**Background**

Laboratory staff open and refit the screw caps of cryotubes with one hand while the other holds a pipette. We need a reusable bench rack for 40 cryotubes that makes this possible. It moves between liquid nitrogen, bench and autoclave.

**Goals**

- Hold each tube against turning, both ways: 0.15 N·m in normal use, 0.25 N·m from a heavy hand without damage.
- Stay still at 0.15 N·m with the cap pressed down by 5 N, even with one tube in a corner.
- Let a tube lift straight out without anyone holding the rack.
- Keep the surface of a 1 mL fill, about 15 mm above the tube's end, in view.
- Leave 10 mm between caps for gloved fingers on two opposite sides of each tube.
- Let gloved fingers lift the full rack from a flat bench.

**Constraints**

- Tubes: 12 to 12.4 mm diameter, 37 to 90 mm tall, caps to 13.5 mm, round bottom up to R6.2. Their star feet have 4, 6 or 8 points about 1 mm thick, 10.4 to 12.4 mm across, around a core up to 8.2 mm.
- Our gauge for cryovial holes asks for 12.7 to 13.8 mm clear.
- Space on the bench: 250 × 125 mm. Empty mass: 100 g at most.
- Forty full tubes weigh 3 N; a hand may lean on one with 50 N.
- −196 to +121 °C, steamed empty; water, 70% ethanol, dilute bleach. It must drain.
- 20,000 a year; factory cost up to €2.50, tooling included.
- We have moulding, machining, printing and packing in house, with outside toolmakers and suppliers of sheet metal, wire goods, rubber, extrusions and fasteners.

---

The rack has to hold a tube against twisting, yet let it go on a straight pull. It must also hold itself against the bench, and an empty rack under 100 g weighs less than 1 N. These two grips decide most of the design.

**Forty places in 250 × 125 mm**

Caps of 13.5 mm with 10 mm between them need a pitch of at least 23.5 mm, but only in one direction, since fingers come from two opposite sides. I take 25 mm between rows, which leaves 11.5 mm. Along a row 19.5 mm is enough and leaves 6 mm between caps.

Four rows of ten then give 209 × 109 mm at the base and 219 mm over the lifting tabs. Even 23.5 mm both ways would add 9 × 4 = 36 mm to the length and make it 255 mm, which is too long. Five rows of eight, also at 23.5 mm, would be 109 + 94 − 75 = 128 mm wide, which is too wide.

The fill sets the well depth. A well 18 mm deep would steady the tube better but hide a surface that stands at 15 mm. One of 8 mm would let a 12 mm tube lean about 7°. I choose 12 mm: the surface stands 3 mm above the deck, and a 12 mm tube can lean about 5°, from 1 mm of play over 12 mm. It still stands upright on its own foot.

The bore is 12.8 mm at the floor and 13.0 mm at the top with 0.5° of draft, inside the gauge's range. The mouth is rounded 0.8 mm to lead the tube in.

**Holding a star without gripping it**

A rubber sleeve in each well would resist turning, but it would also drag an 0.8 N rack up with the tube. A star-shaped pocket for six points would refuse a foot with four or eight. Teeth on the floor of the well can stand in the gaps of the foot and leave the tube free upward.

Four teeth look stronger than two. On a six-point foot, though, neighbouring teeth at 90° would sit 30° apart within the 60° pattern. A point and a tooth together take up about 30°, so no play would be left to drop in. Two opposed teeth always meet an even foot at the same place in its gaps, so I use two.

Each tooth is a wedge, 1.2 mm thick at the nose and about 2.3 mm at the wall. Its flanks open at 15° to its centre line, so a 1 mm point lies nearly flat against them. The noses leave 8.6 mm clear for the 8.2 mm core. The back rises outward at 45°, from 1.6 mm at the nose to 3.7 mm at the wall, just outside the round bottom of a centred tube. It is rounded 0.5 mm to shed a point that lands on it. The largest foot meets the teeth 8.5 mm down, turns up to about 30°, and drops the last 3.5 mm to the floor.

I size the teeth for 0.3 N·m, a little over the brief. The noses begin at a radius of 4.3 mm and the smallest star ends at 5.2 mm, so I put the force midway, at 4.75 mm: 300 / (2 × 4.75) = 32 N a tooth. The lever to the wall is 1.65 mm. With a root about 2.2 mm thick and 3 mm high, the bending stress is 32 × 1.65 / (3 × 2.2² / 6) = 22 MPa. Polypropylene yields near 30 MPa at room temperature, and the floor helps too, though I don't count it.

**One shell, drawn straight**

Polypropylene stands the steam, ethanol and bleach, and is cheap. Polycarbonate is tougher in the cold but costs more and degrades with repeated steaming. A solid block of this outline would weigh about 0.45 kg, so the body is a 1.6 mm shell with 1.5 mm cups hanging from the deck. It comes to about 80 g.

At 20,000 a year injection moulding pays for its tool. Even at a minute a shot, that is 333 hours of press time, so one cavity is enough. The cost limit also speaks against slides and separate lock inserts. The teeth face up and form on the pins that make the wells. Each pin shuts on the core at a 5 mm drain, toward which the floor falls 4°.

Ribs along every row and column tie the cups to each other and to the skirt. They are 9.9 mm deep and 1 mm thick at the deck, about 0.6 of the wall, to limit sink marks. The skirt flares 10°, which frees it easily from the tool and widens the stance. A lip about 1 mm proud stiffens its bottom edge.

The gate sits in the middle of the deck, about 140 mm of flow from the far corners. A pip sunk in a dimple 0.7 mm deep would allow a rougher cut, but the dimple would keep some 15 mm³ of water. So the deck is flat there, and the sprue is trimmed flush with it.

For lifting, each end has a tab 50 mm wide and 2 mm thick that stands out about 8 mm. Its underside is 14.5 mm above the bench with the feet on. The skirt is cut away below it, 66 mm wide at the bottom, so fingertips can reach under. The sides of this opening slope 5°, because the two halves of the tool shut on each other there.

**Keeping 80 g still**

Without a push, friction of 0.8 on 0.8 N at a foot radius of 109 mm holds only 0.07 N·m. The 5 N on the cap does the real work. At a middle well, 5.8 × 0.8 × 0.109 gives about 0.5 N·m. At a corner well about three quarters of the load sits on one foot, and I estimate 0.175 N·m.

The feet go as far out as the corners allow, at ±98 and ±48 mm. All well centres lie within ±87.75 and ±37.5 mm, so pressing straight down on a tube cannot tip the rack.

Silicone stands the autoclave. Common glues hold neither silicone nor polypropylene, and a second shot of soft plastic would need a dearer tool. So I buy four compression-moulded silicone feet and snap them in. Each has a 6.6 mm head that passes a 5.5 mm throat into a 6 mm bore. The ledge behind it is 0.25 mm a side with a 45° back, so the body can still be bumped off the core. A 2.5 mm slot splits each socket and opens beside the pad, so water drains with the foot in place.

**Assembly**

Mould the body, trim the sprue flush with the deck, and let it cool flat. Gauge sample wells and look for unfilled teeth. Lay the body upside down in a nest and press in the feet. Check on a flat plate that it doesn't rock, try tubes in the corner wells, and bag it with a printed slip on thawing.

**Check against the brief**

- Turning lock: not shown yet. About 22 MPa at 0.3 N·m with both teeth bearing is below yield at room temperature, but leaves out the notch at the 0.3 mm root radius and fatigue. These must be worked out before release, and the teeth thickened if they fail.
- Rack still at 0.15 N·m: to be tested; the corner estimate of 0.175 leaves little margin. If it slides, the feet must grip better.
- Tube lifts out freely: met at room temperature, with at least 0.4 mm of play in the bore.
- 1 mL in view: met, 3 mm above the deck.
- Finger room: met with the tubes upright, 11.5 mm between rows; missed when a 90 mm tube leans 5°, which moves its cap about 6.5 mm and leaves 5 mm. For one leaning tube the row pitch must grow to 30 mm, which makes the rack 124 mm wide, unless the buyer says that upright tubes are the measure.
- Lifting: to be tested with gloves; the 14.5 mm under the tabs is close for a thick fingertip, and if it's too tight they must sit higher.
- Hole gauge: met at room temperature, about 12.9 to 13.0 mm above the teeth; moulding tolerance must stay within the 0.16 mm left above 12.7 mm.
- Space and mass: met, 219 × 109 mm and about 80 g.
- 50 N on one tube: not shown; the stress in cup and deck at a middle well is to be worked out, then tested.
- Temperature and cleaning: the materials suit the steam and the liquids; nitrogen cycles are to be tested. Bench grip straight from nitrogen is missed, since silicone is hard below about −50 °C. A steadying hand would risk cold burns, so the slip in the bag says to keep the caps shut until rack and samples have thawed and the meltwater is wiped from under the feet. It also says to thaw the rack behind a shield even with a single tube in it, because nitrogen trapped in a tube can burst it as it warms. Once the rack has thawed the silicone is soft again, and a pipette has to wait for the thaw anyway. The buyer has yet to say whether the caps may wait too; if not, the rack needs a clamp to the bench.
- Draining: met in wells and sockets, and the deck has no hollow at the gate. Trimming the sprue flush takes a more careful cut.
- Cost: not costed; the tool's share, moulding, feet and packing must be added up against €2.50. The single straight-draw tool, the polypropylene and the snapped-in feet serve it.

Some other weak spots stay open. A foot with three or five points, which the brief doesn't ask for, bears on one tooth, which reaches 22 MPa at only 0.15 N·m. A 90 mm tube that leans fully can touch its neighbour's cap until the pitch along the row grows too. About 10 N on the end of a tab tips the empty rack; shorter tabs would help. Very cold polypropylene is brittle, so a frozen rack must not be dropped. Unless the buyer can rule such drops out, the body needs a tougher plastic.

design.py (build123d, millimetres) builds the pieces and their assembly, and ends with product, the parts list, where each made piece names the folder of its shop programs. Its other words: bodies: what moves as one, the first standing still; joins: how the copies of a body hold; order: each copy with the way it comes from, and how far; carries: the load of its use; yearly: how many are made in a year; spec: the ratings, loads, sizes and flows of such a product.

FILE: design.py
"""Bench rack for 40 star-foot cryotubes: one polypropylene moulding on four silicone feet."""
from math import cos, radians, tan

from build123d import *


# Deck, skirt and lip
DECK_L, DECK_W, HEIGHT = 199, 99, 24
FLARE = 10  # degrees, of the skirt
EDGE_R = 2
BASE_L, BASE_W, BASE_R = 209, 109, 3
LIP_H = 2.2
RIM_R = 0.6  # edges of lip and tabs
WALL, INNER_R = 1.6, 0.6
DRAFT, FINE_DRAFT = 1, 0.5  # degrees; the fine one in bores, on cups and on ribs

# Tabs, and the finger opening under each
OVERALL_L, TAB_W, TAB_T, TAB_R = 219, 50, 2, 2
TAB_Z = 12.5  # underside of the tab, top of the opening
OPENING_W = 66
OPENING_SLOPE, OPENING_R = 5, 1.5

# Wells: the bore of a cryovial hole (12.7 to 13.8) for tubes of 12 to 12.4; shallow, so that the sample shows
COLUMNS, ROWS, COLUMN_PITCH, ROW_PITCH = 10, 4, 19.5, 25
BORE_D, WELL_DEPTH = 12.8, 12  # at the rim of the floor
TUBE_D = 12.4  # the largest
MOUTH_R = 0.8
CUP_WALL, DRAIN_D = 1.5, 5
FLOOR_FALL = 4  # degrees, toward the drain
ROOT_R = 0.4  # foot of the bore, roots of cups and ribs
RIB_T = 1

# Star lock: two opposed wedges, for a star foot of 3 to 6 or 8 points that is 10.4 to 12.4 across.
# They clear its core of 8.2 and the round bottom of the tube; at 0.3 N m each takes 32 N.
TEETH, STAR_D = 2, 8.6  # clear between the noses
NOSE_T, NOSE_H = 1.2, 1.6
TOOTH_FLANK, TOOTH_RISE, TOOTH_DRAFT = 15, 45, 2  # degrees: in plan, of the back, of the sides
TOOTH_R, TOOTH_ROOT_R = 0.5, 0.3

# Feet and their sockets: the head snaps behind a ledge, which holds it also when frozen hard
FOOT_X, FOOT_Y, SOCKET_D = 98, 48, 6
THROAT_D, LEDGE_H, LEAD_IN = 5.5, 1.5, 0.4
SLOT_W = 2.5  # splits the socket from end to end, so that it rinses and drains
FOOT_D, TREAD_D, FOOT_H, FOOT_R = 9, 7.5, 2, 0.6
NECK_D, HEAD_D, TIP_D = 5.7, 6.6, 4.5
STEM_H, HEAD_LAND = 5, 1.5

CEILING_Z = HEIGHT - WALL
FLOOR_Z = HEIGHT - WELL_DEPTH
CUP_Z = FLOOR_Z - CUP_WALL
RIB_H = CEILING_Z - TAB_Z  # down to the tabs, whose roots the ribs back
WELL_D = BORE_D + 2 * WELL_DEPTH * tan(radians(FINE_DRAFT))
WELLS = GridLocations(COLUMN_PITCH, ROW_PITCH, COLUMNS, ROWS).locations
FEET = GridLocations(2 * FOOT_X, 2 * FOOT_Y, 2, 2).locations
ON_BASE = (Align.CENTER, Align.CENTER, Align.MIN)


def slope(degrees):
    return tan(radians(degrees))


def hood(inset, radius):
    """Deck and skirt as a solid, inset from their outer faces."""
    spread = 2 * (HEIGHT * slope(FLARE) - inset / cos(radians(FLARE)))
    with BuildPart() as solid:
        with BuildSketch():
            Rectangle(DECK_L + spread, DECK_W + spread)
        extrude(amount=HEIGHT - inset, taper=FLARE)
        fillet(solid.edges() - solid.edges().group_by(Axis.Z)[0], radius)
    return solid.part


def cup():
    """The outside of one well, hanging from the deck."""
    top_r = WELL_D / 2 + CUP_WALL
    bottom_r = top_r - (CEILING_Z - CUP_Z) * slope(FINE_DRAFT)
    collar_r = top_r + 2 * ROOT_R
    with BuildPart() as solid:
        with BuildSketch(Plane.XZ) as profile:
            Polygon((0, CUP_Z), (bottom_r, CUP_Z), (top_r, CEILING_Z), (collar_r, CEILING_Z),
                    (collar_r, HEIGHT), (0, HEIGHT), align=None)
            fillet(profile.vertices().sort_by_distance((top_r, CEILING_Z))[0], ROOT_R)
            fillet(profile.vertices().sort_by_distance((bottom_r, CUP_Z))[0], CUP_WALL)
        revolve(axis=Axis.Z)
    return solid.part


def tooth():
    """One wedge of the star lock, on the floor at z = 0; it runs on into floor and wall."""
    length = WELL_D / 2 + CUP_WALL - STAR_D / 2
    with BuildPart() as wedge:
        with BuildSketch(Plane.XY.offset(-CUP_WALL)):
            with Locations((STAR_D / 2, 0)):
                Trapezoid(NOSE_T + 2 * length * slope(TOOTH_FLANK), length, 90 - TOOTH_FLANK,
                          rotation=90, align=(Align.CENTER, Align.MAX))
        extrude(amount=WELL_DEPTH)
        draft(wedge.faces().filter_by(Axis.Z, reverse=True), Plane.XY, TOOTH_DRAFT)
        split(bisect_by=Plane((STAR_D / 2, 0, NOSE_H), z_dir=(-slope(TOOTH_RISE), 0, 1)), keep=Keep.BOTTOM)
        buried = wedge.faces().sort_by(Axis.Z)[0].edges() + wedge.faces().sort_by(Axis.X)[-1].edges()
        fillet(wedge.edges() - buried, TOOTH_R)
    return wedge.part


def well():
    """The room in one well: rounded mouth, bore, star lock, and a floor that falls to the drain."""
    mouth_r, floor_r, drain_r = WELL_D / 2, BORE_D / 2, DRAIN_D / 2
    rim_r = mouth_r + 2 * MOUTH_R
    drain_z = FLOOR_Z - (floor_r - drain_r) * slope(FLOOR_FALL)
    with BuildPart() as room:
        with BuildSketch(Plane.YZ) as profile:
            Polygon((0, CUP_Z), (drain_r - (drain_z - CUP_Z) * slope(DRAFT), CUP_Z), (drain_r, drain_z),
                    (floor_r, FLOOR_Z), (mouth_r, HEIGHT), (rim_r, HEIGHT), (rim_r, HEIGHT + WALL),
                    (0, HEIGHT + WALL), align=None)
            fillet(profile.vertices().sort_by_distance((mouth_r, HEIGHT))[0], MOUTH_R)
            fillet(profile.vertices().sort_by_distance((floor_r, FLOOR_Z))[0], ROOT_R)
        revolve(axis=Axis.Z)
        with Locations((0, 0, FLOOR_Z)), PolarLocations(0, TEETH):
            add(tooth(), mode=Mode.SUBTRACT)
        fillet(room.edges(Select.NEW), TOOTH_ROOT_R)
    return room.part


def sockets():
    """Four slotted bosses that run out into the corners of the skirt, each with a ledge in its mouth."""
    bore_r, throat_r = SOCKET_D / 2, THROAT_D / 2
    boss_r = bore_r + CUP_WALL
    with BuildPart() as bosses:
        with BuildSketch():
            with Locations((FOOT_X - boss_r, FOOT_Y - boss_r)):
                RectangleRounded(4 * boss_r, 4 * boss_r, boss_r, align=Align.MIN)
        extrude(amount=HEIGHT)
        draft(bosses.faces().filter_by(Axis.Z, reverse=True), Plane.XY, -FINE_DRAFT)
        # Bore; the back of the ledge slopes 45 degrees, to strip from its pin
        with BuildSketch(Plane.XZ.shift_origin((FOOT_X, 0, 0)).offset(-FOOT_Y)):
            Polygon((0, 0), (throat_r + LEAD_IN, 0), (throat_r, LEAD_IN), (throat_r, LEDGE_H),
                    (bore_r, LEDGE_H + bore_r - throat_r), (bore_r - HEIGHT * slope(FINE_DRAFT), HEIGHT),
                    (0, HEIGHT), align=None)
        revolve(axis=Axis((FOOT_X, FOOT_Y, 0), (0, 0, 1)), mode=Mode.SUBTRACT)
        # Slot, from the hollow of the rack through to the corner of the skirt, which it cores out
        with BuildSketch():
            with Locations((FOOT_X, FOOT_Y)):
                Rectangle(3 * boss_r, SLOT_W, rotation=45)
        extrude(amount=HEIGHT, taper=FINE_DRAFT, mode=Mode.SUBTRACT)
        mirror(about=Plane.XZ)
        mirror(about=Plane.YZ)
    return bosses.part


def underside():
    """The hollow under the deck, between cups, ribs and sockets."""
    with BuildSketch() as rib:
        Trapezoid(RIB_T, RIB_H, 90 - FINE_DRAFT, rotation=180, align=(Align.CENTER, Align.MIN))
        Rectangle(3 * RIB_T, WALL, align=(Align.CENTER, Align.MIN))
        fillet(rib.vertices().sort_by_distance((0, 0))[:2], ROOT_R)
    with BuildPart() as room:
        add(hood(WALL, INNER_R))
        add(sockets(), mode=Mode.SUBTRACT)
        # A rib along each row and each column ties the cups to the skirt
        for plane, pitch, count in ((Plane.YZ, ROW_PITCH, ROWS), (Plane.XZ, COLUMN_PITCH, COLUMNS)):
            with BuildSketch(plane):
                with Locations((0, CEILING_Z)), GridLocations(pitch, 0, count, 1):
                    add(rib.sketch)
            extrude(amount=BASE_L / 2, both=True, mode=Mode.SUBTRACT)
        with Locations(WELLS):
            add(cup(), mode=Mode.SUBTRACT)
    return room.part


def openings(reach=OVERALL_L / 2):
    """The finger openings in both ends of the skirt, out to x = reach."""
    start = DECK_L / 2 - WALL
    with BuildPart() as room:
        with BuildSketch(Plane.YZ.offset(start)) as arch:
            Trapezoid(OPENING_W, TAB_Z, 90 - OPENING_SLOPE, align=(Align.CENTER, Align.MIN))
            fillet(arch.vertices().group_by(Axis.Y)[-1], OPENING_R)
        extrude(amount=reach - start)
        mirror(about=Plane.YZ)
    return room.part


def make_body():
    with BuildPart() as body:
        # Lip
        with BuildSketch():
            RectangleRounded(BASE_L, BASE_W, BASE_R)
        extrude(amount=LIP_H, taper=DRAFT)
        fillet(body.edges().group_by(Axis.Z)[-1], RIM_R)
        # Tabs
        with BuildSketch(Plane.XY.offset(TAB_Z)):
            RectangleRounded(OVERALL_L, TAB_W, TAB_R)
        extrude(amount=TAB_T, taper=DRAFT)
        fillet(body.edges().group_by(Axis.Z)[-1], RIM_R)
        # Deck and skirt, blended into the tabs
        add(hood(0, EDGE_R))
        add(openings(), mode=Mode.SUBTRACT)
        tab_tops = body.faces().filter_by(Axis.Z).filter_by_position(Axis.Z, TAB_Z + RIM_R, CEILING_Z)
        fillet([top.edges().sort_by_distance((0, 0, TAB_Z))[0] for top in tab_tops], RIM_R)
        # Hollow underside and wells
        add(underside(), mode=Mode.SUBTRACT)
        with Locations(WELLS):
            add(well(), mode=Mode.SUBTRACT)
    return body.part


def make_foot():
    """A push-in bumper: pad, neck and head; the shoulder is at z = 0."""
    with BuildPart() as foot:
        with Locations((0, 0, -FOOT_H)):
            Cone(TREAD_D / 2, FOOT_D / 2, FOOT_H, align=ON_BASE)
        fillet(foot.edges().sort_by(Axis.Z)[0], FOOT_R)
        # The head bears on the sloping back of the ledge, and so draws the shoulder tight
        with BuildSketch(Plane.XZ):
            Polygon((0, 0), (NECK_D / 2, 0), (NECK_D / 2, LEDGE_H), (HEAD_D / 2, LEDGE_H),
                    (HEAD_D / 2, LEDGE_H + HEAD_LAND), (TIP_D / 2, STEM_H), (0, STEM_H), align=None)
        revolve(axis=Axis.Z)
    return foot.part


if __name__ == "__main__":
    body, foot = make_body(), make_foot()
    on_feet = Location((0, 0, FOOT_H))
    assembly = Compound(children=[
        on_feet * body,  # Body-1
        *[on_feet * place * foot for place in FEET],  # Foot
    ])

FOOT_NAMES = [f"Foot-{n + 1}" for n in range(len(FEET))]
TAB_GRIP = [OVERALL_L / 2 - TAB_R, 0, FOOT_H + TAB_Z + TAB_T / 2]
WELL_FLOOR = [COLUMN_PITCH / 2, (STAR_D - ROW_PITCH) / 2, FOOT_H + FLOOR_Z]
AT_WELL = {"at": [COLUMN_PITCH / 2, -ROW_PITCH / 2, FOOT_H + HEIGHT], "hold": "Body-1"}  # on the bench
# How far a tube goes in until a point of its foot can land on a tooth
TO_TEETH = round(WELL_DEPTH - NOSE_H - (TUBE_D - STAR_D) / 2 * slope(TOOTH_RISE), 1)
# The cap belongs to the tube and is not drawn. The hand presses it down with 5 N while it turns it;
# at a friction of 0.8 the feet then hold 490 N mm at a middle well and 175 at a corner well.
CAP_HELD = {"mate": "cryovial cap", "source": "usual values for cryovials, not measured",
            "by": ["seal and thread of the cap", "play of a six-point foot between the teeth",
                   "grip of the feet on the bench, with the cap pressed down by 5 N"]}
TUBE_WEIGHT = {"mate": "cryovial", "by": ["weight of the tube"], "source": "worked"}

product = {
    "name": "40-place cryotube rack",
    "yearly": 20000,
    "pieces": {
        "Body": {"folder": "body", "material": "PP", "finish": "#f2cb22 plastic"},
        "Foot": {"folder": "foot", "material": "silicone", "finish": "grey rubber"},
    },
    "bodies": {"rack": ["Body-1", *FOOT_NAMES]},
    "joins": [[name, "Body-1", "snap"] for name in FOOT_NAMES],
    "order": [
        {"put": ["Body-1"]},
        {"put": FOOT_NAMES, "from": [0, 0, -1], "travel": 2 * STEM_H},
    ],
    "carries": [{"on": ["Body-1"], "newtons": 20}],  # 40 full tubes and a hand
    "spec": {
        "size": [OVERALL_L, BASE_W, FOOT_H + HEIGHT],
        "grams": 80,
        "mates": [["Body-1", "cryovial hole"]],  # made for star-foot tubes; a skirted vial stands unlocked
        "wetted": ["Body-1", *FOOT_NAMES],  # in cleaning only; the sample stays in its tube
        "meets": ["water", "ethanol", "bleach", "autoclave"],
        "range_c": [-196, 121],  # below -50 the feet are hard: they stay in, but grip only when thawed
        "celsius": [-196, 121],
        "drop_mm": 900,
        "loads": [
            {"on": "Body-1", "newtons": 50, "way": [0, 0, -1], "at": WELL_FLOOR},  # a hand leans on a tube
            {"on": "Body-1", "newtons": 10, "way": [0, 0, -1], "at": TAB_GRIP},  # about what tips the empty rack
        ],
        "acts": [
            {"act": "lift", "mate": "bench", "from": 0, "to": 50, "grip": "Body-1",
             "at": TAB_GRIP,  # a hand at each tab
             "by": ["weight"], "curve": [[0, 0.8], [50, 0.8]], "source": "worked"},
            {"act": "tube into hole", "from": 0, "to": TO_TEETH, **AT_WELL, **TUBE_WEIGHT,
             "curve": [[0, -0.03], [TO_TEETH, -0.03]]},
            {"act": "twist the star off the teeth", "mate": "cryovial", "from": 0, "to": 2 * TOOTH_FLANK, **AT_WELL,
             "by": ["points of the foot rubbing over the backs of the teeth"],
             "curve": [[0, 2], [20, 2], [2 * TOOTH_FLANK, -1]], "source": "estimated"},
            {"act": "star drops to the floor", "from": TO_TEETH, "to": WELL_DEPTH, **AT_WELL, **TUBE_WEIGHT,
             "curve": [[TO_TEETH, -0.03], [WELL_DEPTH, -0.03]]},
            {"act": "screw cap open", "from": 0, "to": 720, **AT_WELL, **CAP_HELD,
             "curve": [[0, 2], [30, 2], [37, 75], [77, 20], [137, 5], [720, 3]]},
            {"act": "screw cap close", "from": 0, "to": 720, **AT_WELL, **CAP_HELD,
             "curve": [[0, 3], [600, 5], [680, 30], [720, 150]]},
            {"act": "tube from hole", "from": 0, "to": WELL_DEPTH, **AT_WELL, **TUBE_WEIGHT,
             "curve": [[0, 0.03], [WELL_DEPTH, 0.03]]},
        ],
    },
}
